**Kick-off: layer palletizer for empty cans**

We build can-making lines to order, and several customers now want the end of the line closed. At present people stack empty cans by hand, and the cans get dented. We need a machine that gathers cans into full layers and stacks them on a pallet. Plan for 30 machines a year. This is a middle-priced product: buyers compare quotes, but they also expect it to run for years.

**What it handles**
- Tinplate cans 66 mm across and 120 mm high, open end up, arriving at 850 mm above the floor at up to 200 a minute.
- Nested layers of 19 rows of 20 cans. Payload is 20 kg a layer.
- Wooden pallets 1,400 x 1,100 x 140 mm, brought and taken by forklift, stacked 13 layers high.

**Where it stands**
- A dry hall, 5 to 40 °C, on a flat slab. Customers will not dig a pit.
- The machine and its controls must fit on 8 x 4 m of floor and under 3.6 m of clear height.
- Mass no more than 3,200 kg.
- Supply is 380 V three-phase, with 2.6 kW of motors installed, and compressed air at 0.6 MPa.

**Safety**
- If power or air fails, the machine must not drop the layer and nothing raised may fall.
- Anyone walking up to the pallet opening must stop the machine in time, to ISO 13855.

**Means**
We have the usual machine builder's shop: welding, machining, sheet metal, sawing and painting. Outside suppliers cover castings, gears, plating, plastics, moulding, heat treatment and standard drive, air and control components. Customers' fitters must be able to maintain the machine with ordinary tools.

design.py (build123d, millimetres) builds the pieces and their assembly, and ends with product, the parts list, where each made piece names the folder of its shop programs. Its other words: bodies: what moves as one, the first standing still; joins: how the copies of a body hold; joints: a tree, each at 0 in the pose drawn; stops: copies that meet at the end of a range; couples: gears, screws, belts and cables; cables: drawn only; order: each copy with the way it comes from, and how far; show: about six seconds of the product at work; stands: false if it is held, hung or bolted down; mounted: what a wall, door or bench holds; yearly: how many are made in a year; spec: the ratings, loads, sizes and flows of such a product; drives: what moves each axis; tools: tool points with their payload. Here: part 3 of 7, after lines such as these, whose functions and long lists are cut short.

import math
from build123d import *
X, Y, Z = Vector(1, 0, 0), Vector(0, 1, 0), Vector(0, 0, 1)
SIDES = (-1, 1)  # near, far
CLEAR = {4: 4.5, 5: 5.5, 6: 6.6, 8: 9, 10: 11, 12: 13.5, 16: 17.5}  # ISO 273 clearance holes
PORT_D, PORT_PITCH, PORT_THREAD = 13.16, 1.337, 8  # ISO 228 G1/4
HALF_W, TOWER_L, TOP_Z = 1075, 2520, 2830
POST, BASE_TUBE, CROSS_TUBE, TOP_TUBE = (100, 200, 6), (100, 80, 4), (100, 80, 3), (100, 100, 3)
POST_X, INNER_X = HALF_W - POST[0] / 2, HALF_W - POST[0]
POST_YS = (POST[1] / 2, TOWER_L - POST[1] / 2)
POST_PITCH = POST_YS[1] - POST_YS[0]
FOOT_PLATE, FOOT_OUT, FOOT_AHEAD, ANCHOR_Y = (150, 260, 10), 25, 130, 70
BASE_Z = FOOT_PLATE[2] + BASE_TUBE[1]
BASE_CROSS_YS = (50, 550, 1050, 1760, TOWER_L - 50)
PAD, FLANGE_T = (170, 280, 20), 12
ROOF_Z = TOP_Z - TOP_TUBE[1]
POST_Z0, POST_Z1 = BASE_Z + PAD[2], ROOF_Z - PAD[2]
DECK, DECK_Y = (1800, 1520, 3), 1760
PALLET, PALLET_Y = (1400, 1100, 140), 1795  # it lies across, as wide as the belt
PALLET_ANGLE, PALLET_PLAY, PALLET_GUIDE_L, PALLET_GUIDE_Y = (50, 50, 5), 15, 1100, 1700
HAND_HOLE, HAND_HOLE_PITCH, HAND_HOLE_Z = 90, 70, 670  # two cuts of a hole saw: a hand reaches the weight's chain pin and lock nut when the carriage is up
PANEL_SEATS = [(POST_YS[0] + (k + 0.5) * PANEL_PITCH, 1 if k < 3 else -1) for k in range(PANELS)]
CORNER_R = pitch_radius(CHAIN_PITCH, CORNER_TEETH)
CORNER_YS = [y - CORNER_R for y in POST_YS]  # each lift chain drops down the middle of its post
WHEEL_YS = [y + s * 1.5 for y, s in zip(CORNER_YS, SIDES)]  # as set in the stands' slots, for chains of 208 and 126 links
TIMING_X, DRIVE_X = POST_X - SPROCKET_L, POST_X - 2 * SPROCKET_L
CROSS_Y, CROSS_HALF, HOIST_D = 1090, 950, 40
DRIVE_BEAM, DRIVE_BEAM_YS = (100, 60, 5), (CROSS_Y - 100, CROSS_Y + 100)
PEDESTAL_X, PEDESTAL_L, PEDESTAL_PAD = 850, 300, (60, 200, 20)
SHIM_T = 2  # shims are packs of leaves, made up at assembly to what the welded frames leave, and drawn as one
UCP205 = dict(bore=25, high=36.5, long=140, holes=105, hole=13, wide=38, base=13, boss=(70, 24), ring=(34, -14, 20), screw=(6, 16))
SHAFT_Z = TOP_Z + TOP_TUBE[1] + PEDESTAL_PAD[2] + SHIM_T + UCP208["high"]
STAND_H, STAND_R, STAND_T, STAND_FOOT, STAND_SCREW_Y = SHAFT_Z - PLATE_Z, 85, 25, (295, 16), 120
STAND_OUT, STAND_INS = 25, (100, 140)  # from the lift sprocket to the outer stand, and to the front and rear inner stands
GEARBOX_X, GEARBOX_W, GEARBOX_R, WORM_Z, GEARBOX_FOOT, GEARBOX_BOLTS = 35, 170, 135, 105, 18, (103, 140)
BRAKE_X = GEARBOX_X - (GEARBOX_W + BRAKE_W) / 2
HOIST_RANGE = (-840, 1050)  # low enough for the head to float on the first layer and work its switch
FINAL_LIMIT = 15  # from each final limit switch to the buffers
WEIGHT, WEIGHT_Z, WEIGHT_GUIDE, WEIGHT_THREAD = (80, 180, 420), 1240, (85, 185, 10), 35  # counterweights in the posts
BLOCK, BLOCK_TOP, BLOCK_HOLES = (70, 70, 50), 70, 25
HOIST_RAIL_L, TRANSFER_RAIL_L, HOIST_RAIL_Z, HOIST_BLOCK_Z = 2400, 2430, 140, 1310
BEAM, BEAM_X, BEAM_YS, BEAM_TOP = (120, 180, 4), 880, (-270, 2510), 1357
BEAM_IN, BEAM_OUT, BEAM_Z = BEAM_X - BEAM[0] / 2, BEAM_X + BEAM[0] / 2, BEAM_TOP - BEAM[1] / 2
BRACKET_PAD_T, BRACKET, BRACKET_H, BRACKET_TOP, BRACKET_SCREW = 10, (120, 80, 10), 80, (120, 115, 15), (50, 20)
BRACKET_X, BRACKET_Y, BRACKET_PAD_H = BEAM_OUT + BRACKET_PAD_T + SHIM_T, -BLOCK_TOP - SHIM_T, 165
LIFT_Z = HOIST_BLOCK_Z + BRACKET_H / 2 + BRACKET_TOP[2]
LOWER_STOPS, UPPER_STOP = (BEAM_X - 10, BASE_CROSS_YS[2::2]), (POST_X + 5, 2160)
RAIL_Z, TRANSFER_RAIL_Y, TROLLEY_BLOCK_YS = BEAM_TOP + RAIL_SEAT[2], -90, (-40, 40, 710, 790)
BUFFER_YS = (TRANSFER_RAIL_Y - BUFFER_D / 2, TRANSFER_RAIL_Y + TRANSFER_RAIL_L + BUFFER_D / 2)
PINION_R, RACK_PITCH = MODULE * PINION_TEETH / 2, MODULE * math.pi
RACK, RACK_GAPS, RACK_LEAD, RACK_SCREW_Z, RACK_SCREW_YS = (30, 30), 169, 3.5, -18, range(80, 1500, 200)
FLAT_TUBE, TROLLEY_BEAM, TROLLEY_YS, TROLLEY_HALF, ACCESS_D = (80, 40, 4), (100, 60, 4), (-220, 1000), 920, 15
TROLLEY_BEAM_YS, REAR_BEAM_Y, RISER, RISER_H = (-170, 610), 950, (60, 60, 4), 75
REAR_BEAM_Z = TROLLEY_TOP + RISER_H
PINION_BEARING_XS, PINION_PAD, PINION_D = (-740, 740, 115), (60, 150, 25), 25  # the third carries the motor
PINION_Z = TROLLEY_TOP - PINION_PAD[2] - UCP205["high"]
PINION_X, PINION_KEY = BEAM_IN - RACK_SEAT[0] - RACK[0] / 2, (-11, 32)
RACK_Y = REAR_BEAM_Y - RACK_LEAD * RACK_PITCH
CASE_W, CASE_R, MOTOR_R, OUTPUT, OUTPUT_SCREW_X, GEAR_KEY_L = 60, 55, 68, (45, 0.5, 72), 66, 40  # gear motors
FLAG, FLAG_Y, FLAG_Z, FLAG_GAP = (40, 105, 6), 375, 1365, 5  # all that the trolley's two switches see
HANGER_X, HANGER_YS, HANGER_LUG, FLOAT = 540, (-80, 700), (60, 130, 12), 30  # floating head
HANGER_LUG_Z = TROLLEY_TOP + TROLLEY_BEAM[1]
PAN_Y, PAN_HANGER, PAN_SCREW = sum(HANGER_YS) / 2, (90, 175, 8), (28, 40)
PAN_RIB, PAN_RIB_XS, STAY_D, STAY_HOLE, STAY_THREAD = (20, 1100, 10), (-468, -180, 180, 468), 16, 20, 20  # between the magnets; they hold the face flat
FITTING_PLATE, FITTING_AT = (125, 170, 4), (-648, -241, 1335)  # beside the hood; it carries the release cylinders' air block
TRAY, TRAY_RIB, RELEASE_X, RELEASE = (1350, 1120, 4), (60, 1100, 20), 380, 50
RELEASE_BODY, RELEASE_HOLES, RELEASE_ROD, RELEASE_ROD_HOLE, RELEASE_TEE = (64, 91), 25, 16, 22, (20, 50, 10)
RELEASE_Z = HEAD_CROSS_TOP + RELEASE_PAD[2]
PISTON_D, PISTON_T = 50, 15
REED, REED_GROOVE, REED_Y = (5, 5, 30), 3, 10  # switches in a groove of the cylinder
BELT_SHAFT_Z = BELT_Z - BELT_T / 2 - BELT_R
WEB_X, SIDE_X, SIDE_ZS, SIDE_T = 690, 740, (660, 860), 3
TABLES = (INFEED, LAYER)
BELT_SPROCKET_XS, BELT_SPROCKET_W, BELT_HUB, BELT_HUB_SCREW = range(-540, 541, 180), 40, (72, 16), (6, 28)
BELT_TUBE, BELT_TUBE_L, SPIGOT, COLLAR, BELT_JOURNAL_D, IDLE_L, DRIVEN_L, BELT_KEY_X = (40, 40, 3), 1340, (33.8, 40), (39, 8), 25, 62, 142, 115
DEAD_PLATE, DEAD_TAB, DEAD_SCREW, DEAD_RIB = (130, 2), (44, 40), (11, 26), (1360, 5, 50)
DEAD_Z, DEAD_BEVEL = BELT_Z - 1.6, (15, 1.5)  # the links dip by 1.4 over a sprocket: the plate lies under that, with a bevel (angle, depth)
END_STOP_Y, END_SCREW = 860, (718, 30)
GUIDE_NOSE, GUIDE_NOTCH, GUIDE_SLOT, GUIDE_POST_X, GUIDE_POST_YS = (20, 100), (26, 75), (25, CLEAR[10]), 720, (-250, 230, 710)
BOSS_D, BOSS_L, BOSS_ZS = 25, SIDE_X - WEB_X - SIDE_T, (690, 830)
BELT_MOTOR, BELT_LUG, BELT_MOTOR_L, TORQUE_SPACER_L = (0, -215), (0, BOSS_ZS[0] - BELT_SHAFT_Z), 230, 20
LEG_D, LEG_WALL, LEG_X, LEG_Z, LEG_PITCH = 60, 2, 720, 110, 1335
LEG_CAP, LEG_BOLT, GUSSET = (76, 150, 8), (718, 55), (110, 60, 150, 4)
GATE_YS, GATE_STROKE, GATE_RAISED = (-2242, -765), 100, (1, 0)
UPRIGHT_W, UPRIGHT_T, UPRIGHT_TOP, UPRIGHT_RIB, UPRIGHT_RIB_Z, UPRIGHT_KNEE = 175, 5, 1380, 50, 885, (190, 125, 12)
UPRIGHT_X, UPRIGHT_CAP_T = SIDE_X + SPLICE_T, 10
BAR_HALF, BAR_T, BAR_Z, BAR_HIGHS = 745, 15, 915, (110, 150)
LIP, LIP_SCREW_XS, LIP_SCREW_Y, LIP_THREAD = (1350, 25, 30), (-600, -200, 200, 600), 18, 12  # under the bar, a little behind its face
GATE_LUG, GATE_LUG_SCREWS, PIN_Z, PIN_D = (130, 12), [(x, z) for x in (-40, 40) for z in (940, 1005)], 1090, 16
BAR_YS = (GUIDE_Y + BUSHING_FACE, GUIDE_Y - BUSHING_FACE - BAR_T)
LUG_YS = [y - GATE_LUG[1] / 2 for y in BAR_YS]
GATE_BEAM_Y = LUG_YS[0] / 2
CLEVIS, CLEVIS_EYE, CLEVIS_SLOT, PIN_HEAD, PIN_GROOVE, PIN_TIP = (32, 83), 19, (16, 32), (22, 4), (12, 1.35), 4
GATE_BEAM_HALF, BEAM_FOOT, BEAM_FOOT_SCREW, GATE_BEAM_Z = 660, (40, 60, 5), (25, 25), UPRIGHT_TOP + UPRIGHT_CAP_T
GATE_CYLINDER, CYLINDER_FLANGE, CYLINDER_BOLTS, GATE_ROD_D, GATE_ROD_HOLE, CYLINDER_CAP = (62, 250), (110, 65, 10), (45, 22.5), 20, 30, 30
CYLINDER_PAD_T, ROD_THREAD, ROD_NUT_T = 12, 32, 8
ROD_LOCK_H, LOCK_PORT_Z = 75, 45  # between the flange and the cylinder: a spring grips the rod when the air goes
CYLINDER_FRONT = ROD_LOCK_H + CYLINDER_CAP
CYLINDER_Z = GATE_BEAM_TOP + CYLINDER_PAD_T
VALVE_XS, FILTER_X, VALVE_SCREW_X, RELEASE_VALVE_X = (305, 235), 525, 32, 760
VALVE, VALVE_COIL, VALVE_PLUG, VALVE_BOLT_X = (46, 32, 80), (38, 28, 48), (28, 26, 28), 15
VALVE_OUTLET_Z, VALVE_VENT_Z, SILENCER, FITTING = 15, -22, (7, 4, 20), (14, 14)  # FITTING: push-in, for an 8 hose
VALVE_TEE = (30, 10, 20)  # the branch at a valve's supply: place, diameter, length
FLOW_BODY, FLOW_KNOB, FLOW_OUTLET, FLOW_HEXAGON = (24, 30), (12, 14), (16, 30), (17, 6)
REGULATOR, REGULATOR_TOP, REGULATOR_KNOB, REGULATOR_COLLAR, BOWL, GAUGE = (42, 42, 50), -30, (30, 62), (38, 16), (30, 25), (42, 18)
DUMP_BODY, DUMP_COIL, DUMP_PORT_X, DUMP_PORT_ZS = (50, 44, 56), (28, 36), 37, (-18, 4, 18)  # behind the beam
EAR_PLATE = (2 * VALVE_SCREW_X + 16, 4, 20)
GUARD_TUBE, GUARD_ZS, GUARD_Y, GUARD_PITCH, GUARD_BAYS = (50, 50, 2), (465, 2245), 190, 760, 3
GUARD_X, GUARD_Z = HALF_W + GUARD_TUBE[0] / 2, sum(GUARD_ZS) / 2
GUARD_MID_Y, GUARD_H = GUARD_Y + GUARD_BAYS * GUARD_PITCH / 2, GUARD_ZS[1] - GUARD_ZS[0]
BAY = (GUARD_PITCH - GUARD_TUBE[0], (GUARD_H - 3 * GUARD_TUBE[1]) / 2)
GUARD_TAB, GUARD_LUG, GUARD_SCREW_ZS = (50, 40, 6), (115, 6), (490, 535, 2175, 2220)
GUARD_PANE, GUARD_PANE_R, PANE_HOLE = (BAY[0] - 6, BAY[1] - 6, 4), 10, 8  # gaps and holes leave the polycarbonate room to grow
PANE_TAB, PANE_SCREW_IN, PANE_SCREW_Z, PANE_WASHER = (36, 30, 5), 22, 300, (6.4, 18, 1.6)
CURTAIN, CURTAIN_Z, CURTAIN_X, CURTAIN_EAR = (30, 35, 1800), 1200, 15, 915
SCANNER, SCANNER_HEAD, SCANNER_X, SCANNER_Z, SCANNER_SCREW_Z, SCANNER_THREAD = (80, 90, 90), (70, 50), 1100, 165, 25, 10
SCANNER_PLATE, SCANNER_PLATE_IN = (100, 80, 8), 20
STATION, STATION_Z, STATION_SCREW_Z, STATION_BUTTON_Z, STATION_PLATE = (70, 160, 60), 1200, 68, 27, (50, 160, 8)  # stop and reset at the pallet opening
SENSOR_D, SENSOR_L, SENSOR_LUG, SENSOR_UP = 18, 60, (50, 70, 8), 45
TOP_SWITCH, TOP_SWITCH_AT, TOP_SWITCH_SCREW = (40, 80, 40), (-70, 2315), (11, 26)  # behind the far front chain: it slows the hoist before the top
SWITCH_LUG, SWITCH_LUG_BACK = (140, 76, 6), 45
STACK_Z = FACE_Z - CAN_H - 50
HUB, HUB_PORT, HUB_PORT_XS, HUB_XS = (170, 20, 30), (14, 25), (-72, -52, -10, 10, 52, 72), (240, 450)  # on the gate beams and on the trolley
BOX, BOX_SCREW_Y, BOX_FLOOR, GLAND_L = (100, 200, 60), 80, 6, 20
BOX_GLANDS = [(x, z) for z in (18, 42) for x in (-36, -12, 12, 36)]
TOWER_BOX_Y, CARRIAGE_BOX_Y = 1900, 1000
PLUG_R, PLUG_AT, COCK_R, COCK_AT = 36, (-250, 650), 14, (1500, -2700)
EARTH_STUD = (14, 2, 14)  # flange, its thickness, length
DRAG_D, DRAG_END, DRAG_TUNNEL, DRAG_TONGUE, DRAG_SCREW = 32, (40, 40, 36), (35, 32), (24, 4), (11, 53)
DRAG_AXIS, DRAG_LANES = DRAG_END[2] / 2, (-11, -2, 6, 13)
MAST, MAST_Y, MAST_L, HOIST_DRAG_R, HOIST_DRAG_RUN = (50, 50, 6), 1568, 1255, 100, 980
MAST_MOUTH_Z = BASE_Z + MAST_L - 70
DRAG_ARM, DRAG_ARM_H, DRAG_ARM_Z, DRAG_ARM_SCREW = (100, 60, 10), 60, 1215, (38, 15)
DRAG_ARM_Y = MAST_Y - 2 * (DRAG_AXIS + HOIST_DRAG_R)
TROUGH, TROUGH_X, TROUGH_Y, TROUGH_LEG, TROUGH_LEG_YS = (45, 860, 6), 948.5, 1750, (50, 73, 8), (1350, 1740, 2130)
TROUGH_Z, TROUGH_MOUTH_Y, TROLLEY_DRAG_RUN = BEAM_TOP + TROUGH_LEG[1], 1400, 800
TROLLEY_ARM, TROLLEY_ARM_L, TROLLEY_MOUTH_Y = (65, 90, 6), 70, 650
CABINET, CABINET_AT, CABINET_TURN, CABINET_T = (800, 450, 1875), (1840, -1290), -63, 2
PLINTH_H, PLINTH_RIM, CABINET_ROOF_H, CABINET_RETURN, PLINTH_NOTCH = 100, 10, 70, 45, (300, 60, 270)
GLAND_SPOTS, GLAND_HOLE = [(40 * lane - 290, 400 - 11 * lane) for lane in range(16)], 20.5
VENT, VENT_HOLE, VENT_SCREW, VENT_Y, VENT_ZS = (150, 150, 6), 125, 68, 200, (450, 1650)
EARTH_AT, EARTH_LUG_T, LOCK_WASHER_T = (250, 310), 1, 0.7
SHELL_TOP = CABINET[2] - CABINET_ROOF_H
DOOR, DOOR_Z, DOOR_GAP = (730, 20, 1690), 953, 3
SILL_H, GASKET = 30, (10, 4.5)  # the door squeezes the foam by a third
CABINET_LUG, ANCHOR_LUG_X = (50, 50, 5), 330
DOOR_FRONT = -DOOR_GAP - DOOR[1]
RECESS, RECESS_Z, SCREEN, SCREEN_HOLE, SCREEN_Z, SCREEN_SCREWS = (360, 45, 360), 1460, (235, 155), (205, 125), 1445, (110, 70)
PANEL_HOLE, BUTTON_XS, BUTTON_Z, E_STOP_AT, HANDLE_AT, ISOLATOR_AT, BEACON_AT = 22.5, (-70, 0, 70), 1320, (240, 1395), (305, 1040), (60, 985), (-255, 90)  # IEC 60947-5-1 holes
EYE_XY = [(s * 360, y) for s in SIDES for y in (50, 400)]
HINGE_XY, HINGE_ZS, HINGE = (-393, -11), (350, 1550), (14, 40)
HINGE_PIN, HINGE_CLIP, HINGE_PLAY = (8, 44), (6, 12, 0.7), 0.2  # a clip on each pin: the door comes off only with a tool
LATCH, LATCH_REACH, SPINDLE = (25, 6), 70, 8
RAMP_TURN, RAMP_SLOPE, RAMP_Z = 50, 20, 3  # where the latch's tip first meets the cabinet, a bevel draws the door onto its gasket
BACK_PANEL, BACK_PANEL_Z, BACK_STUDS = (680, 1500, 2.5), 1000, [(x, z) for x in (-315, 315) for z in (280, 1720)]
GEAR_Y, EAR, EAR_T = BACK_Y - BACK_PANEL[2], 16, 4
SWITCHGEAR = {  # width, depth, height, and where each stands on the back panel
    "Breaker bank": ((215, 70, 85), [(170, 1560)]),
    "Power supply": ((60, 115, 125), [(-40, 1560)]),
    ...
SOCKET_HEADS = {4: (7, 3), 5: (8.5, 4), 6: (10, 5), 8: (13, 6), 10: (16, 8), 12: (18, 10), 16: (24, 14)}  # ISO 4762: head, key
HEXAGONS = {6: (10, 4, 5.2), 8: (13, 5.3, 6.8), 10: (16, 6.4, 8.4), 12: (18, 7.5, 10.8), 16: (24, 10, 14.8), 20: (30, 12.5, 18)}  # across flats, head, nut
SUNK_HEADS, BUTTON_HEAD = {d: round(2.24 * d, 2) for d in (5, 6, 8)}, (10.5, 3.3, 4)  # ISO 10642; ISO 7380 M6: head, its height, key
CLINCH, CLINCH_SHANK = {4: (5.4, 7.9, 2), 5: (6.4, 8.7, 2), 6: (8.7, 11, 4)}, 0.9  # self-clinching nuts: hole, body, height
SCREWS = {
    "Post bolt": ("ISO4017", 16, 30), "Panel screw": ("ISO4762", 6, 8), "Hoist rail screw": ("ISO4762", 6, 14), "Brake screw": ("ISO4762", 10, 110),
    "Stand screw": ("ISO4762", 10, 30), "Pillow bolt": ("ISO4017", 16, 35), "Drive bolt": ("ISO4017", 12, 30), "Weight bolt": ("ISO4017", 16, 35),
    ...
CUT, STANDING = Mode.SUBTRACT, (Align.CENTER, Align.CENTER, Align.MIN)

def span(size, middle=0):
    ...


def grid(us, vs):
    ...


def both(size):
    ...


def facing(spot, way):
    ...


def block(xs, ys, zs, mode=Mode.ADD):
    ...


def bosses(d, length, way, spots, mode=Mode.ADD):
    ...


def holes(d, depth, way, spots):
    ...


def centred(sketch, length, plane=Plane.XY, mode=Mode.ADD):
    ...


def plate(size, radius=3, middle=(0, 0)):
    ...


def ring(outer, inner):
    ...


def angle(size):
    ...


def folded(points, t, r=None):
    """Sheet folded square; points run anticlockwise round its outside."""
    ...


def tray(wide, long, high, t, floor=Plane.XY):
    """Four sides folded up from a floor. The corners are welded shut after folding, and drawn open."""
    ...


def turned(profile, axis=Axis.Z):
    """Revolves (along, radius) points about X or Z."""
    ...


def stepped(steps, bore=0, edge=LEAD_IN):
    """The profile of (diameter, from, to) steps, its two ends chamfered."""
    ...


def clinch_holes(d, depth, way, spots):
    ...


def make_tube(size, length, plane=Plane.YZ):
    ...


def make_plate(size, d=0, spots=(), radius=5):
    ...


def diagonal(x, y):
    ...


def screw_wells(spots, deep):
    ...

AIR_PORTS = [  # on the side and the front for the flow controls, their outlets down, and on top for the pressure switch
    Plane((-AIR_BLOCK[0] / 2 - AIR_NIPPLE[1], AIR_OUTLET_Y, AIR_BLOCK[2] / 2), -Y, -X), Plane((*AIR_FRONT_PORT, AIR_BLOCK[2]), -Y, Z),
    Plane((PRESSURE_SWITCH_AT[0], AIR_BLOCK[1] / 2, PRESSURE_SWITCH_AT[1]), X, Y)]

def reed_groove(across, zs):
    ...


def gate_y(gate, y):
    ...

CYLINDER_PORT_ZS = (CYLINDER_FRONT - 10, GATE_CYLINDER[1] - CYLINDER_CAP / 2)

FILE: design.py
def make_gate_cylinder():
    across, high = GATE_CYLINDER
    with BuildPart() as part:
        extrude(plate(CYLINDER_FLANGE, 5), CYLINDER_FLANGE[2])
        extrude(plate((across - 4, across - 4), 14), high)
        for z, deep in ((0, CYLINDER_FRONT), (high - CYLINDER_CAP, CYLINDER_CAP)):
            extrude(Pos(0, 0, z) * plate((across, across), 6), deep)
        reed_groove(across - 4, (CYLINDER_FRONT, high - CYLINDER_CAP))
        bosses(*FITTING, -Y, [(0, -across / 2, LOCK_PORT_Z)])  # opens the rod lock
        bosses(14, 16, X, [(across / 2, 0, z) for z in CYLINDER_PORT_ZS])  # G1/4 ports with push-in fittings
        holes(PISTON_D + 0.06, GATE_STROKE + PISTON_T, Z, [(0, 0, CYLINDER_FRONT)])
        holes(GATE_ROD_D + 0.06, CYLINDER_FRONT, Z, [(0, 0, 0)])
        holes(CLEAR[8], CYLINDER_FLANGE[2], Z, [(x, y, 0) for x, y in grid(*map(both, CYLINDER_BOLTS))])
    return part.part


CLEVIS_TOP = PIN_Z + CLEVIS[1] - CLEVIS_EYE
ROD_SHOULDER = CLEVIS_TOP + ROD_NUT_T - CYLINDER_Z


def make_gate_rod():
    with BuildPart() as part:
        turned(stepped([(16, ROD_SHOULDER - ROD_THREAD, ROD_SHOULDER), (GATE_ROD_D, ROD_SHOULDER, CYLINDER_FRONT), (PISTON_D, CYLINDER_FRONT, CYLINDER_FRONT + PISTON_T)], edge=0.5))
    return part.part


# Valves and the regulator are mounted on y = 0
VALVE_Y, REGULATOR_Y, REGULATOR_Z = -VALVE[1] / 2, -EAR_PLATE[1] - REGULATOR[1] / 2, REGULATOR_TOP - REGULATOR[2] / 2
VALVE_OUTLET = Plane((-VALVE[0] / 2, VALVE_Y, VALVE_OUTLET_Z), Z, -X)
VALVE_PLUG_Z = VALVE[2] / 2 + VALVE_COIL[2] + VALVE_PLUG[2] / 2


def upright_block(size, y, z, radius):
    extrude(Pos(0, y, z) * plate(size, radius), size[2])


def ear_plate():
    wide, thick, high = EAR_PLATE
    block(span(wide), (-thick, 0), span(high))
    holes(CLEAR[4], thick, -Y, [(x, 0, 0) for x in both(VALVE_SCREW_X)])


def make_valve():
    wide, deep, high = VALVE
    with BuildPart() as part:
        upright_block(VALVE, VALVE_Y, -high / 2, 2)
        upright_block((*VALVE_COIL[:2], 6), VALVE_Y, -high / 2 - 6, 4)  # the spring's cap
        bosses(*FITTING, X, [(wide / 2, VALVE_Y, 0)])  # supply
        bosses(*VALVE_TEE[1:], -Y, [(VALVE_TEE[0], VALVE_Y, 0)])  # to a gate's rod lock; plugged on the release valve
        bosses(*FITTING, -X, [(-wide / 2, VALVE_Y, VALVE_VENT_Z)])
        with Locations(*[facing((wide / 2, VALVE_Y, z), X) for z in both(VALVE_VENT_Z)]):
            Cone(*SILENCER, align=STANDING)
        holes(PORT_D, PORT_THREAD + 3, X, [VALVE_OUTLET.origin])
        holes(CLEAR[4], deep, -Y, [(x, 0, 0) for x in both(VALVE_BOLT_X)])
    return part.part


def make_valve_coil():
    with BuildPart() as part:
        upright_block(VALVE_COIL, VALVE_Y, VALVE[2] / 2, 6)
        chamfer(part.faces().sort_by(Axis.Z)[-1].edges(), 1)
    return part.part


def make_valve_plug():
    wide, _, high = VALVE_PLUG
    with BuildPart() as part:
        upright_block(VALVE_PLUG, VALVE_Y, VALVE_PLUG_Z - high / 2, 4)
        fillet(part.faces().sort_by(Axis.Z)[-1].edges(), 3)
        bosses(*FITTING, X, [(wide / 2, VALVE_Y, VALVE_PLUG_Z)])  # gland
    return part.part


def make_filter_regulator():
    wide, _, high = REGULATOR
    with BuildPart() as part:
        upright_block(REGULATOR, REGULATOR_Y, REGULATOR_TOP - high, 5)
        block(span(wide - 12), (-EAR_PLATE[1], 0), (REGULATOR_Z, 0))  # it hangs on its bracket
        ear_plate()
        bosses(FITTING[0], wide + 2 * FITTING[1], X, [(-wide / 2 - FITTING[1], REGULATOR_Y, REGULATOR_Z)])
        bosses(*BOWL, -Z, [(0, REGULATOR_Y, REGULATOR_TOP - high)])
        fillet(part.faces().sort_by(Axis.Z)[0].edges(), 10)
    return part.part


def make_regulator_knob():
    (across, high), (collar, thick) = REGULATOR_KNOB, REGULATOR_COLLAR
    with BuildPart() as part:
        turned(stepped([(collar, 0, thick), (across, thick, high)], edge=2))
        with Locations((0, 0, high / 2)), PolarLocations(across / 2 + 1, 12):
            Cylinder(2, high / 2, align=STANDING, mode=CUT)  # flutes
    return part.part


def make_gauge():
    (across, deep), neck = GAUGE, FLOW_HEXAGON[1]
    with BuildPart() as part:
        turned(stepped([(14, 0, neck), (across, neck, neck + deep)]))
        holes(across - 5, 1.5, -Z, [(0, 0, neck + deep)])  # bezel
    return part.part


def make_dump_valve():
    (_, deep, high), (across, long) = DUMP_BODY, DUMP_COIL
    with BuildPart() as part:
        ear_plate()
        upright_block(DUMP_BODY, -deep / 2, -high / 2, 6)
        block(span(across), (-deep - long, -deep), span(across))  # coil and plug
        bosses(10, 2 * DUMP_PORT_X, X, [(-DUMP_PORT_X, 12 - deep, z) for z in DUMP_PORT_ZS])
    return part.part


# Guards and sensors
def make_guard_rail():
    return make_tube(GUARD_TUBE, GUARD_BAYS * GUARD_PITCH + GUARD_TUBE[0], Plane.XZ)


def make_guard_tab():
    with BuildPart() as part:
        centred(plate(GUARD_TAB), GUARD_TAB[2], Plane.YZ)
        holes(CLEAR[6], GUARD_TAB[2], X, [(-GUARD_TAB[2] / 2, 0, 0)])
    return part.part


def make_guard_upright():
    return make_tube(GUARD_TUBE, GUARD_H - 2 * GUARD_TUBE[1], Plane.XY)


def make_guard_transom():
    return make_tube(GUARD_TUBE, BAY[0], Plane.XZ)


def make_guard_lug():
    wide, thick = GUARD_LUG
    with BuildPart() as part:
        Box(thick, wide, GUARD_H)
        holes(CLEAR[6], thick, X, [(-thick / 2, POST_YS[0] - GUARD_Y + (GUARD_TUBE[0] + wide) / 2, z - GUARD_Z) for z in GUARD_SCREW_ZS])
    return part.part


PANE_SCREWS = grid(both(BAY[0] / 2 - PANE_SCREW_IN), both(PANE_SCREW_Z))


def make_guard_pane():
    return make_plate(GUARD_PANE, PANE_HOLE, PANE_SCREWS, GUARD_PANE_R)


def make_pane_tab():
    """Its origin is at its screw; the edge toward +x is welded to an upright."""
    long, _, thick = PANE_TAB
    with BuildPart() as part:
        extrude(plate(PANE_TAB, 3, (PANE_SCREW_IN - long / 2, 0)), thick)
        holes(6, thick, Z, [(0, 0, 0)])
    return part.part


def make_light_curtain():
    wide, deep, long = CURTAIN
    with BuildPart() as part:
        centred(plate(CURTAIN, 4, (0, deep / 2)), long)
        block(span(wide - 10), (0, 4), span(2 * CURTAIN_EAR + 20))
        holes(CLEAR[6], 4, Y, [(0, 0, z) for z in both(CURTAIN_EAR)])
    return part.part


def make_scanner_plate():
    return make_plate(SCANNER_PLATE, CLEAR[6], [(SCANNER_PLATE_IN, y) for y in both(SCANNER_SCREW_Z)])


def make_scanner():
    """Its origin is the middle of its back; it scans level through the head."""
    (_, deep, high), (across, tall) = SCANNER, SCANNER_HEAD
    with BuildPart() as part:
        centred(plate(SCANNER, 10, (0, deep / 2)), high)
        with Locations((0, deep / 2, high / 2)):
            Cone(across / 2 - 8, across / 2, tall, align=STANDING)
        holes(6, SCANNER_THREAD, Y, [(0, 0, z) for z in both(SCANNER_SCREW_Z)])
    return part.part


def make_station_plate():
    return make_plate(STATION_PLATE, 4, [(0, y) for y in both(STATION_SCREW_Z)])


def make_stop_station():
    _, high, deep = STATION
    with BuildPart() as part:
        extrude(plate(STATION, 8), deep)
        chamfer(part.faces().sort_by(Axis.Z)[-1].edges(), 3)
        bosses(28, 18, Z, [(0, STATION_BUTTON_Z, deep)])
        bosses(40, 14, Z, [(0, STATION_BUTTON_Z, deep + 18)])  # stop
        bosses(29, 10, Z, [(0, -STATION_BUTTON_Z, deep)])  # reset
        bosses(19, GLAND_L, -Y, [(0, -high / 2, deep / 2)])
        holes(CLEAR[4], BOX_FLOOR, Z, [(0, y, 0) for y in both(STATION_SCREW_Z)])
        holes(10, deep, Z, [(0, y, BOX_FLOOR) for y in both(STATION_SCREW_Z)])
    return part.part


def make_sensor_hub():
    """Mounted on y = 0, with an M12 plug in each port."""
    wide, deep, high = HUB
    with BuildPart() as part:
        extrude(Plane.XZ * plate((wide, high), 4), deep)
        bosses(*HUB_PORT, -Y, [(x, -deep, 0) for x in HUB_PORT_XS])
        holes(CLEAR[4], 4, -Y, [(x, 0, 0) for x in both(VALVE_SCREW_X)])
        holes(10, deep, -Y, [(x, -4, 0) for x in both(VALVE_SCREW_X)])
    return part.part


def make_sensor_lug(up=SENSOR_UP):
    wide, high, thick = SENSOR_LUG
    long = high + up - SENSOR_UP
    with BuildPart() as part:
        centred(plate((wide, long), 3, (0, long / 2 - up)), thick)
        holes(SENSOR_D, thick, Z, [(0, 0, -thick / 2)])
    return part.part


def make_sensor():
    """M18 x 1 barrel; its face is on z = 0."""
    with BuildPart() as part:
        turned(stepped([(10, -SENSOR_L - 10, -SENSOR_L), (SENSOR_D, -SENSOR_L, 0)], edge=0.5))
    return part.part


def make_switch_lug():
    with BuildPart() as part:
        extrude(plate(SWITCH_LUG, 5, (SWITCH_LUG_BACK, 0)), SWITCH_LUG[2])
        holes(4, SWITCH_LUG[2], Z, [(x, y, 0) for x, y in diagonal(*TOP_SWITCH_SCREW)])
    return part.part


def make_top_switch():
    """Its head stands clear of the lug and looks toward -z, at the far front bracket."""
    wide, high, deep = TOP_SWITCH
    with BuildPart() as part:
        extrude(plate(TOP_SWITCH, 3), deep)
        extrude(plate((wide, wide), 3, (0, (high + wide) / 2 + 2)), deep)
        bosses(wide - 8, 2, Y, [(0, high / 2, deep / 2)])  # the head turns on this neck
        bosses(19, GLAND_L, -Y, [(0, -high / 2, deep / 2)])
        screw_wells(diagonal(*TOP_SWITCH_SCREW), deep)
    return part.part


def make_terminal_box():
    with BuildPart() as part:
        extrude(plate(BOX, 8), BOX[2])
        chamfer(part.faces().sort_by(Axis.Z)[-1].edges(), 3)
        for s in SIDES:
            bosses(19, GLAND_L, Y * s, [(x, s * BOX[1] / 2, z) for x, z in BOX_GLANDS])
        holes(CLEAR[4], BOX_FLOOR, Z, [(0, y, 0) for y in both(BOX_SCREW_Y)])
        holes(10, BOX[2], Z, [(0, y, BOX_FLOOR) for y in both(BOX_SCREW_Y)])  # screw wells outside the seal
    return part.part


def make_earth_stud():
    across, thick, long = EARTH_STUD
    with BuildPart() as part:
        turned(stepped([(across, 0, thick), (6, thick, long)], edge=0.5))
    return part.part


# Drag chains
def make_drag_end():
    """The chain leaves its mouth toward -y; the cables are clamped on its tongue."""
    (wide, long, high), (reach, thick) = DRAG_END, DRAG_TONGUE
    with BuildPart() as part:
        block(span(wide), (0, long), (0, high))
        block(span(DRAG_TUNNEL[0]), (0, long), span(DRAG_TUNNEL[1], DRAG_AXIS), CUT)
        block(span(wide), (long, long + reach), (0, thick))
        holes(CLEAR[6], thick, Z, [(x, DRAG_SCREW[1], 0) for x in both(DRAG_SCREW[0])])
    return part.part


def make_mast():
    with BuildPart() as part:
        extrude(angle(MAST), MAST_L)
        holes(6, MAST[2], Y, [(MAST[0] / 2 + x, 0, MAST_MOUTH_Z + DRAG_SCREW[1] - BASE_Z) for x in both(DRAG_SCREW[0])])
    return part.part


def make_drag_arm():
    with BuildPart() as part:
        centred(angle(DRAG_ARM), DRAG_ARM_H)
        holes(CLEAR[8], DRAG_ARM[2], X, [(0, DRAG_ARM_SCREW[0], z) for z in both(DRAG_ARM_SCREW[1])])
        holes(6, DRAG_ARM[2], Y, [(POST_X - BRACKET_X + x, 0, 0) for x in both(DRAG_SCREW[0])])
    return part.part


def make_drag_arm_pad():
    return make_plate((DRAG_ARM_H, DRAG_ARM[1], BRACKET_X - BEAM_OUT), 8, [(x, DRAG_ARM[1] / 2 - DRAG_ARM_SCREW[0]) for x in both(DRAG_ARM_SCREW[1])])


def make_trough():
    with BuildPart() as part:
        Box(*TROUGH, align=STANDING)
        holes(6, TROUGH[2], Z, [(x, TROUGH_MOUTH_Y - DRAG_SCREW[1] - TROUGH_Y, 0) for x in both(DRAG_SCREW[0])])
    return part.part


def make_trolley_arm():
    """Its origin is the corner of the angle, at the chain's mouth."""
    with BuildPart() as part:
        extrude(Plane.XZ * angle(TROLLEY_ARM), TROLLEY_ARM_L, dir=Y)
        holes(6, TROLLEY_ARM[2], Z, [(TROLLEY_ARM[0] - TROUGH[0] / 2 + x, DRAG_SCREW[1], 0) for x in both(DRAG_SCREW[0])])
    return part.part

# Cabinet
def make_cabinet_shell():
    half, deep, t = CABINET[0] / 2, CABINET[1], CABINET_T
    lip = half - CABINET_RETURN
    with BuildPart() as part:
        extrude(folded([(lip, 0), (half, 0), (half, deep), (-half, deep), (-half, 0), (-lip, 0)], t), SHELL_TOP - PLINTH_H, dir=Z)
        holes(PANEL_HOLE, t, -X, [(half, ISOLATOR_AT[0], ISOLATOR_AT[1] - PLINTH_H)])
        for z in VENT_ZS:
            extrude(Plane.YZ.offset(-half) * plate((VENT_HOLE, VENT_HOLE), 3, (VENT_Y, z - PLINTH_H)), t, mode=CUT)
            clinch_holes(4, t, X, [(-half, VENT_Y + u, z + v - PLINTH_H) for u, v in grid(both(VENT_SCREW), both(VENT_SCREW))])
    return part.part


def make_sill():
    with BuildPart() as part:
        Box(CABINET[0] - 2 * CABINET_RETURN, CABINET_T, SILL_H)
    return part.part


def make_gasket():
    wide, thick = GASKET
    with BuildPart() as part:
        with BuildSketch(Plane.XZ):
            Rectangle(DOOR[0] - CABINET_T + wide, DOOR[2] - CABINET_T + wide)
            Rectangle(DOOR[0] - CABINET_T - wide, DOOR[2] - CABINET_T - wide, mode=CUT)
        extrude(amount=thick)
    return part.part


def make_cabinet_lug():
    return make_plate(CABINET_LUG, CLEAR[12], [(0, 0)])


def make_cabinet_roof():
    wide, deep, _ = CABINET
    with BuildPart() as part:
        tray(wide, deep, CABINET_ROOF_H, CABINET_T, Plane((0, deep / 2, 0), X, -Z))
        holes(CLEAR[12], CABINET_T, -Z, [(x, y, 0) for x, y in EYE_XY])
        holes(PANEL_HOLE, CABINET_T, -Z, [(*BEACON_AT, 0)])
    return part.part


def make_cabinet_plinth():
    wide, deep, _ = CABINET
    with BuildPart() as part:
        tray(wide + 2 * PLINTH_RIM, deep + 2 * PLINTH_RIM, PLINTH_H, CABINET_T, Plane((0, deep / 2, 0), X, -Z))
        holes(GLAND_HOLE, CABINET_T, -Z, [(x, y, 0) for x, y in GLAND_SPOTS])
        centred(plate((PLINTH_NOTCH[0], 2 * PLINTH_NOTCH[1]), 15, (PLINTH_NOTCH[2], -PLINTH_H)), wide + 2 * PLINTH_RIM, Plane.YZ, CUT)
    return part.part


def make_door():
    wide, deep, high = DOOR
    with BuildPart() as part:
        tray(wide, high, deep, CABINET_T, Plane((0, 0, 0), X, Y))
        block(span(RECESS[0] - 2 * CABINET_T), (0, CABINET_T), span(RECESS[2] - 2 * CABINET_T, RECESS_Z - DOOR_Z), CUT)
        holes(PANEL_HOLE, CABINET_T, Y, [(x, 0, z - DOOR_Z) for x, z in (E_STOP_AT, HANDLE_AT)])
    return part.part


def make_door_recess():
    wide, deep, high = RECESS
    with BuildPart() as part:
        tray(wide, high, deep, CABINET_T, Plane((0, 0, 0), X, -Y))
        block(span(SCREEN_HOLE[0]), (-CABINET_T, 0), span(SCREEN_HOLE[1], SCREEN_Z - RECESS_Z), CUT)
        clinch_holes(4, CABINET_T, -Y, [(x, 0, SCREEN_Z - RECESS_Z + z) for x, z in grid(*map(both, SCREEN_SCREWS))])
        holes(PANEL_HOLE, CABINET_T, -Y, [(x, 0, BUTTON_Z - RECESS_Z) for x in BUTTON_XS])
    return part.part


def make_hinge_half(upper):
    d, long = HINGE
    with BuildPart() as part:
        bosses(d, long, Z if upper else -Z, [(0, 0, 0)])
        if upper:
            block((0, -HINGE_XY[0] - DOOR[0] / 2), span(12), (0, long))
            holes(HINGE_PIN[0] + 0.06, long, Z, [(0, 0, 0)])
        else:
            block(span(12), (0, -HINGE_XY[1]), (-long, 0))
            bosses(*HINGE_PIN, Z, [(0, 0, 0)])
            extrude(Plane.XY.offset(long + HINGE_PLAY) * ring(d, HINGE_CLIP[0]), HINGE_CLIP[2] + 0.05, mode=CUT)
    return part.part


def make_touch_screen():
    with BuildPart() as part:
        extrude(Plane.XZ * plate(SCREEN, 6), 6)
        block(span(SCREEN_HOLE[0] - 2), (0, 40), span(SCREEN_HOLE[1] - 2))
        block(span(SCREEN[0] - 36), (-6, -5), span(SCREEN[1] - 30), CUT)
        holes(CLEAR[4], 6, -Y, [(x, 0, z) for x, z in grid(*map(both, SCREEN_SCREWS))])
    return part.part


def make_panel_device(head):
    """An M22 barrel behind the panel's face z = 0, and (height, radius) points of its head."""
    with BuildPart() as part:
        turned([(-40, 0), (-40, 9), (-16, 9), (-16, 11), (0, 11), *head])
    return part.part


def make_push_button():
    return make_panel_device([(0, 14.5), (8, 14.5), (8, 11), (11, 11), (11, 0)])


def make_emergency_stop():
    return make_panel_device([(0, 35), (3, 35), (3, 14), (18, 14), (18, 20), (26, 20), (32, 12), (33, 0)])


def make_isolator():
    with BuildPart() as part:
        add(make_panel_device([(0, 28), (10, 28), (10, 0)]))
        block(span(12), span(56), (10, 28))
    return part.part


def make_beacon():
    with BuildPart() as part:
        add(make_panel_device([(0, 38), (55, 38), (55, 35), (90, 35), (90, 0)]))
        with Locations((0, 0, 86)):
            Sphere(34)
    return part.part


def make_lifting_eye():
    """DIN 580."""
    with BuildPart() as part:
        turned(stepped([(12, -20, 0), (30, 0, 8)]))
        with Locations(facing((0, 0, 27), Y)):
            Torus(21, 6)
    return part.part


SPINDLE_END = -DOOR_FRONT + CABINET_T


def make_lock_barrel():
    with BuildPart() as part:
        extrude(plate((45, 160), 5, (0, -50)), 6)
        bosses(22, 16, -Z, [(0, 0, 0)])
        holes(14.06, 22, -Z, [(0, 0, 6)])
    return part.part


def make_lock_handle():
    with BuildPart() as part:
        extrude(Pos(0, 0, 6.5) * plate((24, 135), 8, (0, -52)), 12)
        bosses(14, SPINDLE_END + 7, -Z, [(0, 0, 7)])
        block(span(SPINDLE), span(SPINDLE), (-SPINDLE_END - LATCH[1], 0))
        holes(5, 12, Z, [(0, 0, -SPINDLE_END - LATCH[1])])
    return part.part


RAMP_WAY = X.rotate(Axis.Z, RAMP_TURN)
RAMP_EDGE = X * (LATCH_REACH - LATCH[0] / 2) + RAMP_WAY * (LATCH[0] / 2) + Z * RAMP_Z


def make_latch():
    with BuildPart() as part:
        with BuildSketch():
            SlotArc(Edge.make_line((0, 0), (LATCH_REACH - LATCH[0] / 2, 0)), LATCH[0])
            Rectangle(SPINDLE + 0.2, SPINDLE + 0.2, mode=CUT)
        extrude(amount=LATCH[1])
        split(bisect_by=Plane(RAMP_EDGE, z_dir=Z + RAMP_WAY * math.tan(math.radians(RAMP_SLOPE))), keep=Keep.BOTTOM)
    return part.part


def switchgear_screws():
    return [(x, z + s * (size[2] + EAR) / 2) for size, spots in SWITCHGEAR.values() for x, z in spots for s in SIDES]


def make_back_panel():
    with BuildPart() as part:
        extrude(Plane.XZ * plate(BACK_PANEL, 5), BACK_PANEL[2])
        holes(CLEAR[10], BACK_PANEL[2], -Y, [(x, 0, z - BACK_PANEL_Z) for x, z in BACK_STUDS])
        clinch_holes(5, BACK_PANEL[2], -Y, [(x, 0, z - BACK_PANEL_Z) for x, z in switchgear_screws()])
        holes(CLEAR[6], BACK_PANEL[2], -Y, [(EARTH_AT[0], 0, EARTH_AT[1] - BACK_PANEL_Z)])
    return part.part


def make_switchgear(name):
    wide, deep, high = SWITCHGEAR[name][0]
    with BuildPart() as part:
        block(span(wide), (-0.7 * deep, 0), span(high))  # terminals above and below
        block(span(wide), (-deep, 0), span(0.6 * high))
        block(span(24), (-EAR_T, 0), span(high + 2 * EAR))
        holes(CLEAR[5], EAR_T, -Y, [(0, 0, z) for z in span(high + EAR)])
    return part.part


def make_vent(deep):
    """A louvred filter on the wall z = 0, with or without a fan behind it."""
    with BuildPart() as part:
        extrude(plate(VENT, 5), VENT[2])
        extrude(plate((VENT_HOLE - 2, VENT_HOLE - 2), 5), -deep)
        with GridLocations(15, 0, 7, 1):
            Box(8, VENT_HOLE - 20, 2 * deep, mode=CUT)
        holes(CLEAR[4], VENT[2], Z, [(x, y, 0) for x, y in grid(both(VENT_SCREW), both(VENT_SCREW))])
    return part.part


def make_cable_gland():
    with BuildPart() as part:
        turned(stepped([(20, -10, 0), (21, 0, 26)], 12.5))
        for z, high in ((0, 5), (10, 10)):
            hexagon(24, z, high)
        holes(12.5, 26, Z, [(0, 0, 0)])
    return part.part


def make_grommet(hole, sheet, bore, lip):
    with BuildPart() as part:
        turned(stepped([(lip, -sheet - 3, -sheet), (hole, -sheet, 0), (lip, 0, 3)], bore))
    return part.part


def make_earth_lug():
    with BuildPart() as part:
        extrude(ring(12, 6.4), EARTH_LUG_T)
        block((-20, -5), span(6), (0, EARTH_LUG_T))
        bosses(6, 12, -X, [(-9, 0, 3)])
    return part.part


def make_washer(bore, across, thick):
    with BuildPart() as part:
        extrude(ring(across, bore), thick)
    return part.part


def make_mains_plug():
    """IEC 60309, five pins; the cable enters at z = 0."""
    with BuildPart() as part:
        turned([(0, 0), (0, 14), (25, 20), (40, PLUG_R - 4), (100, PLUG_R), (110, PLUG_R), (110, 28), (146, 28), (146, 0)])
    return part.part


def make_air_cock():
    """Venting ball valve with a quick coupling; the hose enters at z = 0."""
    with BuildPart() as part:
        turned(stepped([(14, 0, 20), (2 * COCK_R, 20, 65), (12, 65, 90)]))
        block((COCK_R - 2, COCK_R + 6), span(12), (35, 105))
    return part.part


# Fasteners
def hexagon(flats, z, high, mode=Mode.ADD):
    with BuildSketch() as sketch:
        RegularPolygon(flats / 2, 6, major_radius=False)
    extrude(Pos(0, 0, z) * sketch.sketch, high, mode=mode)


def socket(key, top, deep):
    hexagon(key, top - deep, deep, CUT)


def make_screw(name):
    standard, d, length = SCREWS[name]
    head, key = SOCKET_HEADS[d]
    tip = [(-length, 0), (-length, d / 2 - 0.6), (0.6 - length, d / 2)]
    with BuildPart() as part:
        if standard == "ISO4762":
            turned([*tip, (0, d / 2), (0, head / 2), (0.9 * d, head / 2), (d, 0.45 * head), (d, 0)])
            socket(key, d, 0.55 * d)
        elif standard == "ISO7380":
            across, high, key = BUTTON_HEAD
            turned([*tip, (0, d / 2), (0, across / 2), (0.5, across / 2), (0.7 * high, 0.38 * across), (high, 0.22 * across), (high, 0)])
            socket(key - 0.2, high, 0.6 * high)
        elif standard == "ISO10642":
            turned([*tip, ((d - SUNK_HEADS[d]) / 2, d / 2), (0, SUNK_HEADS[d] / 2), (0, 0)])
            socket(key - 1, 0, 0.44 * d)
        else:
            turned([*tip, (0, d / 2), (0, 0)])
            if standard == "ISO4017":
                hexagon(HEXAGONS[d][0], 0, HEXAGONS[d][1])
            else:
                socket(d / 2, 0, 0.4 * d)
    return part.part


def make_clinch_nut(d):
    shank, across, high = CLINCH[d]
    with BuildPart() as part:
        bosses(across, high, Z, [(0, 0, 0)])
        bosses(shank, CLINCH_SHANK, -Z, [(0, 0, 0)])
        holes(d, high + CLINCH_SHANK, Z, [(0, 0, -CLINCH_SHANK)])
    return part.part


def make_nut(d, flats=None, high=None):
    with BuildPart() as part:
        hexagon(flats or HEXAGONS[d][0], 0, high or HEXAGONS[d][2])
        holes(d, high or HEXAGONS[d][2], Z, [(0, 0, 0)])
    return part.part


# Where the copies stand
def turn(side):
    return Rot(0, 0, 0 if side > 0 else 180)


def flip(side):
    return Rot(0, 0 if side > 0 else 180, 0)


def set_screw(hub, bore, screw, length):
    return hub * facing((screw[1], bore / 2 + length, 0), Y)


CORNERS = grid(SIDES, (0, 1))  # side, and front or rear
POST_FACES = [Pos(s * POST_X, POST_YS[e] - POST[1] / 2) for s, e in CORNERS]
POST_ENDS = [(Pos(s * POST_X, POST_YS[e]), Rot(180 * e, 180 * (s > 0), 0)) for s, e in CORNERS]
PANEL_PLACES = [Pos(0, y, ROOF_Z) * turn(way) for y, way in PANEL_SEATS]
HOIST_RAILS = [at * Pos(0, 0, HOIST_RAIL_Z) * Rot(90, 0, 0) for at in POST_FACES]
HOIST_BLOCKS = [at * Pos(0, HOIST_BLOCK_Z - HOIST_RAIL_Z) for at in HOIST_RAILS]
BLOCK_WASHERS = [at * Pos(x, y, BLOCK_TOP + SHIM_T + BRACKET[2]) for at in HOIST_BLOCKS for x, y in grid(both(BLOCK_HOLES), both(BLOCK_HOLES))]
STOP_POSTS = [[Pos(x, y, BASE_Z + DECK[2]) for x, y in grid(both(LOWER_STOPS[0]), LOWER_STOPS[1])], [Pos(x, UPPER_STOP[1], LIFT_Z) for x in both(UPPER_STOP[0])]]
UNITS = [Pos(s * POST_X, WHEEL_YS[e], SHAFT_Z) * turn(s) for s, e in CORNERS]
STANDS = [at * seat for at, (_, e) in zip(UNITS, CORNERS) for seat in (Pos(STAND_OUT), Pos(-STAND_INS[e]) * turn(-1))]
STAND_WASHERS = [Pos(0, CORNER_YS[k // 2 % 2] - WHEEL_YS[k // 2 % 2]) * at * Pos(STAND_T / 2, y, STAND_FOOT[1] - STAND_H) for k, at in enumerate(STANDS) for y in both(STAND_SCREW_Y)]
HAND_COVERS = [Plane((s * INNER_X, POST_YS[e], HAND_HOLE_Z), Y, X * -s).location for s, e in CORNERS]
CROSS = Pos(0, CROSS_Y, SHAFT_Z)
TIMING_SPROCKETS = [at * Pos(TIMING_X - POST_X) for at in UNITS]
DRIVEN_SPROCKETS = [at * Pos(DRIVE_X - POST_X) for at in UNITS[1::2]]
DRIVE_SPROCKETS = [CROSS * Pos(s * DRIVE_X) * turn(s) for s in SIDES]
PILLOWS = [CROSS * Pos(s * PEDESTAL_X) * turn(-s) for s in SIDES]
GEARBOX, BRAKE = CROSS * Pos(GEARBOX_X), CROSS * Pos(BRAKE_X)
WEIGHTS = [at * Pos(0, 0, WEIGHT_Z) for at, _ in POST_ENDS]
WEIGHT_TOP = WEIGHT[2] + WEIGHT_GUIDE[2]
LIFT_POINTS = [Pos(s * POST_X, CORNER_YS[e] - CORNER_R, LIFT_Z) for s, e in CORNERS]
BRACKETS = [Pos(s * BRACKET_X, e * POST_PITCH + BRACKET_Y, HOIST_BLOCK_Z) * Rot(180, 0, 0) * flip(s) for s, e in CORNERS]
BRACKET_WASHERS = [at * facing((BRACKET[2], BRACKET_SCREW[0], z), X) for at in BRACKETS for z in both(BRACKET_SCREW[1])]
TRANSFER_RAILS = [Pos(s * BEAM_X, TRANSFER_RAIL_Y, RAIL_Z) for s in SIDES]
TROLLEY_BLOCKS = [Pos(x, y, RAIL_Z) for x, y in grid(both(BEAM_X), TROLLEY_BLOCK_YS)]
BUFFERS = [Pos(x, y, RAIL_Z) for x, y in grid(both(BEAM_X), BUFFER_YS)]
RACK_SEAT_Z = PINION_Z - PINION_R + RACK_SCREW_Z
RACK_WASHERS = [facing((s * (PINION_X - RACK[0] / 2), RACK_Y + y, RACK_SEAT_Z), X * -s) for s, y in grid(SIDES, RACK_SCREW_YS)]
PINION_AXIS = Pos(0, REAR_BEAM_Y, PINION_Z)
PINIONS = [PINION_AXIS * Pos(s * PINION_X) * turn(s) for s in SIDES]
PINION_BEARINGS = [PINION_AXIS * Pos(x) * turn(-x) * Rot(180, 0, 0) for x in PINION_BEARING_XS]
PINION_WASHERS = [at * Pos(0, y, UCP205["base"] - UCP205["high"]) for at in PINION_BEARINGS for y in span(UCP205["holes"])]
HANGERS = [Pos(x, y) for x, y in grid(both(HANGER_X), HANGER_YS)]
RELEASES = [Pos(x, y, RELEASE_Z) * turn(PAN_Y - y) for x, y in grid(both(RELEASE_X), HANGER_YS)]
FITTING_SEAT = Plane(FITTING_AT, X, -Y).location
AIR_BLOCK_AT = FITTING_SEAT * Pos(0, 0, FITTING_PLATE[2])
STAYS = [Pos(x, y) for x, y in grid(PAN_RIB_XS, HANGER_YS)]
BELT_SHAFTS = [Pos(0, y, BELT_SHAFT_Z) for table in TABLES for y in table["shafts"]]
JOURNALS = [at * Pos(s * BELT_TUBE_L / 2) * turn(s) for at in BELT_SHAFTS for s in SIDES]
BELT_SPROCKETS = [at * Pos(x) for at, x in grid(BELT_SHAFTS, BELT_SPROCKET_XS)]
DRIVE_JOURNALS = JOURNALS[3::4]
FLANGES = [at * Pos(s * (WEB_X + SIDE_T)) * turn(s) for at in BELT_SHAFTS for s in SIDES]
BELT_DRIVES = [BELT_SHAFTS[1] * Pos(UPRIGHT_X + TORQUE_SPACER_L + CASE_W) * turn(-1), BELT_SHAFTS[3] * Pos(SIDE_X)]
BEARER_YS, ROLLER_YS = ([y for table in TABLES for y in table[key]] for key in ("bearers", "rollers"))
TAIL_YS = [table["bearers"][0] for table in TABLES]
DEAD_SCREWS = [facing((s * (WEB_X - DEAD_PLATE[1]), y, DEAD_Z - DEAD_SCREW[1]), X * -s) for table in TABLES for s, y in grid(SIDES, span(2 * DEAD_SCREW[0], table["plate"]))]
SIDE_GUIDE_Z = SIDE_ZS[1] + BOSS_L
GUIDE_POSTS = [Pos(x, y, SIDE_ZS[1]) for x, y in grid(both(GUIDE_POST_X), GUIDE_POST_YS)]
LEGS = [(Pos(s * LEG_X, y), s) for table in TABLES for y in table["legs"] for s in SIDES]
LEG_BOLTS = [at * Pos(s * (LEG_BOLT[0] - LEG_X), y) for at, s in LEGS for y in both(LEG_BOLT[1])]
GATES = [Pos(0, y) * Rot(0, 0, 180 * gate) for gate, y in enumerate(GATE_YS)]
BARS = [at * Pos(0, 0, GATE_STROKE * raised) for at, raised in zip(GATES, GATE_RAISED)]
UPRIGHTS = [at * Pos(s * (UPRIGHT_X + UPRIGHT_T), 0, UPRIGHT_TOP) * turn(s) for at, s in grid(GATES, SIDES)]
BAR_FACES, LUGS = ([at * Pos(0, y) for at, y in zip(BARS, ys)] for ys in (BAR_YS, LUG_YS))
LIPS = [at * Pos(0, BAR_T / 2, BAR_Z - LIP[2]) for at in BAR_FACES]
GATE_BEAMS = [Pos(0, gate_y(gate, GATE_BEAM_Y), GATE_BEAM_Z + TROLLEY_BEAM[1] / 2) for gate in (0, 1)]
BEAM_FEET = [at * Pos(s * GATE_BEAM_HALF, 0, -TROLLEY_BEAM[1] / 2) * turn(s) for at, s in grid(GATE_BEAMS, SIDES)]
CYLINDERS = [Pos(0, gate_y(gate, y), CYLINDER_Z) for gate, y in enumerate(LUG_YS)]
REEDS = [  # down and up, on each gate and on the magnet tray
    *[at * Pos(REED_GROOVE - GATE_CYLINDER[0] / 2 + 2, REED_Y, z) for at in CYLINDERS for z in span(GATE_STROKE - 20, (GATE_CYLINDER[1] + ROD_LOCK_H) / 2)],
    *[RELEASES[3] * Pos(REED_GROOVE - RELEASE_BODY[0] / 2, REED_Y, z) for z in span(RELEASE, RELEASE_BODY[1] / 2)]]
CLEVIS_PINS = [at * facing((0, -CLEVIS[0] / 2, PIN_Z), Y) for at in LUGS]
VALVES = [*[at * Pos(x, -TROLLEY_BEAM[0] / 2) for at, x in zip(GATE_BEAMS, VALVE_XS)], Pos(RELEASE_VALVE_X, REAR_BEAM_Y - BASE_TUBE[0] / 2, REAR_BEAM_Z + BASE_TUBE[1] / 2) * Rot(0, -90, 0)]
FLOW_CONTROLS = [*[at * VALVE_OUTLET.location for at in VALVES], *[AIR_BLOCK_AT * port.location for port in AIR_PORTS[:2]]]
PRESSURE_AT = AIR_BLOCK_AT * AIR_PORTS[2].location
FILTER = GATE_BEAMS[0] * Pos(FILTER_X, -TROLLEY_BEAM[0] / 2)
DUMP_VALVE = GATE_BEAMS[0] * Rot(180, 0, 0) * Pos(FILTER_X, -TROLLEY_BEAM[0] / 2)
HUBS = [*[at * Pos(HUB_XS[0], TROLLEY_BEAM[0] / 2) * Rot(180, 0, 0) for at in GATE_BEAMS], Pos(HUB_XS[1], REAR_BEAM_Y - BASE_TUBE[0] / 2, REAR_BEAM_Z + BASE_TUBE[1] / 2)]
BAY_YS = [GUARD_Y + (k + 0.5) * GUARD_PITCH for k in range(GUARD_BAYS)]
GUARD_PANES = [Plane((s * (GUARD_X - GUARD_PANE[2] / 2), y, z), Y * s, X * s).location for s in SIDES for y, z in grid(BAY_YS, span(BAY[1] + GUARD_TUBE[1], GUARD_Z))]
PANE_WASHERS = [at * Pos(x, y, GUARD_PANE[2]) for at in GUARD_PANES for x, y in PANE_SCREWS]
SWITCH_SEAT = Plane((HALF_W, *TOP_SWITCH_AT), Y, X).location
SWITCH_AT = SWITCH_SEAT * Pos(0, 0, SWITCH_LUG[2])
CURTAINS = [Pos(s * (POST_X + CURTAIN_X), TOWER_L, CURTAIN_Z) for s in SIDES]
SCANNERS = [Pos(x, TOWER_L + SCANNER_PLATE[2], SCANNER_Z) for x in both(SCANNER_X)]
STATION_SEAT = Plane((HALF_W + GUARD_TUBE[0], GUARD_Y + GUARD_BAYS * GUARD_PITCH, STATION_Z), Y, X).location
STATION_AT = STATION_SEAT * Pos(0, 0, STATION_PLATE[2])
FLAG_X = -BEAM_X - FLAT_TUBE[0] / 2 - FLAG[2]
PLACE_Y = PALLET_Y - PAN_Y
ROW_XS = (-313.5, -214.5)  # over a can of the odd rows, and over one of the even rows
SENSORS = [  # middle of the lug, the way it looks, the way the lug stands, and how far its face is ahead
    ((INNER_X + 18, POST[1] + SENSOR_UP, BEAM_TOP - BEAM[1] + HOIST_RANGE[0] + FINAL_LIMIT), -X, Y, 48),  # 1: the hoist's lower final limit, between the controller's and the buffers
    ((INNER_X + 18, POST[1] + SENSOR_UP, BEAM_TOP + HOIST_RANGE[1] - FINAL_LIMIT), -X, Y, 48),  # 2: its upper final limit
    *[((-BEAM_OUT - 4, FLAG_Y + y, FLAG_Z + 15), X, Z, BEAM_OUT + 4 + FLAG_X - FLAG_GAP) for y in (0, PLACE_Y)],  # 3, 4: trolley at the table, and at the pallet
    ((HANGER_X, HANGER_YS[1] - 63, HANGER_LUG_Z + HANGER_LUG[2] + SENSOR_UP), Y, Z, 43),  # 5: head landed
    ((PEDESTAL_X + 30, CROSS_Y + 132, TOP_Z + TOP_TUBE[1] + SENSOR_UP), X, Z, 42.5),  # 6: the cross shaft's speed, from the teeth of its far sprocket
    ((650, 1190, BASE_Z + DECK[2] + SENSOR_UP), Y, Z, 20),  # 7: the pallet's corner block
    ((715, END_STOP_Y - SENSOR_UP, SIDE_ZS[1] + 27), -X, -Y, 20),  # 8: layer at the end stop
    *[((x, GATE_BEAMS[0].position.Y + TROLLEY_BEAM[0] / 2 + SENSOR_UP, GATE_BEAMS[0].position.Z), -Z, Y, 48) for x in ROW_XS],  # 9, 10: rows that have passed the outer gate
    ((BEAM_X, PALLET_Y, STACK_Z), -X, -Z, 48),  # 11: the stack's top layer, from the side
]
INDUCTIVE = 6  # these stand 5 from their targets
SENSOR_LUGS = [Plane(spot, up.cross(way), way).location for spot, way, up, _ in SENSORS]
SENSOR_FACES = [at * Pos(0, 0, sensor[3]) for at, sensor in zip(SENSOR_LUGS, SENSORS)]
BOXES = [Pos(POST_X, TOWER_BOX_Y, BASE_Z), Pos(BEAM_OUT, CARRIAGE_BOX_Y, BEAM_Z) * Rot(0, 90, 0)]
TROLLEY_ARM_Z = HANGER_LUG_Z + TROLLEY_ARM[1]
DRAG_ARM_AT = Pos(BRACKET_X, DRAG_ARM_Y, DRAG_ARM_Z) * Rot(180, 0, 0)
DRAG_ENDS = [  # on the mast, the carriage's arm, the trough and the trolley
    Plane((POST_X, MAST_Y, MAST_MOUTH_Z), X, -Y).location, Plane((POST_X, DRAG_ARM_Y, DRAG_ARM_Z - DRAG_SCREW[1]), -X, Y).location,
    Pos(TROUGH_X, TROUGH_MOUTH_Y, TROUGH_Z + TROUGH[2]) * turn(-1), Pos(TROUGH_X, TROLLEY_MOUTH_Y, TROLLEY_ARM_Z) * turn(-1)]
CAB = Pos(*CABINET_AT) * Rot(0, 0, CABINET_TURN)
RECESS_Y = DOOR_FRONT + RECESS[1]
BUTTONS = [CAB * facing((x, RECESS_Y, BUTTON_Z), -Y) for x in BUTTON_XS]
E_STOP = CAB * facing((E_STOP_AT[0], DOOR_FRONT, E_STOP_AT[1]), -Y)
LOCK = CAB * Pos(HANDLE_AT[0], DOOR_FRONT, HANDLE_AT[1]) * Rot(90, 0, 0)
ISOLATOR = CAB * facing((CABINET[0] / 2, *ISOLATOR_AT), X)
BEACON = CAB * Pos(*BEACON_AT, CABINET[2])
EYES = [CAB * Pos(x, y, CABINET[2]) for x, y in EYE_XY]
GLANDS = [CAB * Pos(x, y, PLINTH_H) for x, y in GLAND_SPOTS]
VENTS = [CAB * Plane((-CABINET[0] / 2, VENT_Y, z), Z, -X).location for z in VENT_ZS]
EARTH = CAB * Plane((EARTH_AT[0], GEAR_Y, EARTH_AT[1]), X, -Y).location
BEHIND_SHEET = facing((0, 0, -CABINET_T), -Z)
STUDS = [  # cabinet shell, door, tower, tables and carriage; each wire leaves along its stud's -x
    CAB * Plane((CABINET[0] / 2 - CABINET_T, 300, 330), -Z, -X).location, CAB * Plane((-250, DOOR_FRONT + CABINET_T, 700), Z, Y).location,
    Plane((POST_X + 25, 700, BASE_Z), -X, Z).location, Plane((WEB_X + SIDE_T, -450, 730), -Y, X).location, Plane((BEAM_OUT, 1450, 1300), Y, X).location]
EARTHS = [EARTH, *[at * Pos(0, 0, EARTH_STUD[1]) for at in STUDS]]
LATCH_WASHER = LOCK * facing((0, 0, -SPINDLE_END - LATCH[1]), -Z)

PLACES = {
    "Foot plate": [Pos(s * (POST_X + FOOT_OUT), POST_YS[e] + (2 * e - 1) * FOOT_AHEAD) * turn(-e + 1) for s, e in CORNERS],
    "Base side": [Pos(x, TOWER_L / 2, BASE_Z - BASE_TUBE[1] / 2) for x in both(POST_X)],
    "Cross tube": [Pos(0, y, BASE_Z - BASE_TUBE[1] / 2) for y in BASE_CROSS_YS],
    "Drive beam": [Pos(0, y, TOP_Z - DRIVE_BEAM[1] / 2) for y in DRIVE_BEAM_YS],
    "Post pad": [at * Pos(0, 0, z) * way for z in (POST_Z0 - PAD[2] / 2, POST_Z1 + PAD[2] / 2) for at, way in POST_ENDS],
    "Deck": [Pos(0, DECK_Y, BASE_Z)],
    "Pallet guide": [*[Pos(s * (PALLET[0] / 2 + PALLET_PLAY), PALLET_GUIDE_Y, BASE_Z + DECK[2]) * Rot(0, 0, -90 * s) for s in SIDES], Pos(0, PALLET_Y - PALLET[1] / 2, BASE_Z + DECK[2]) * turn(-1)],
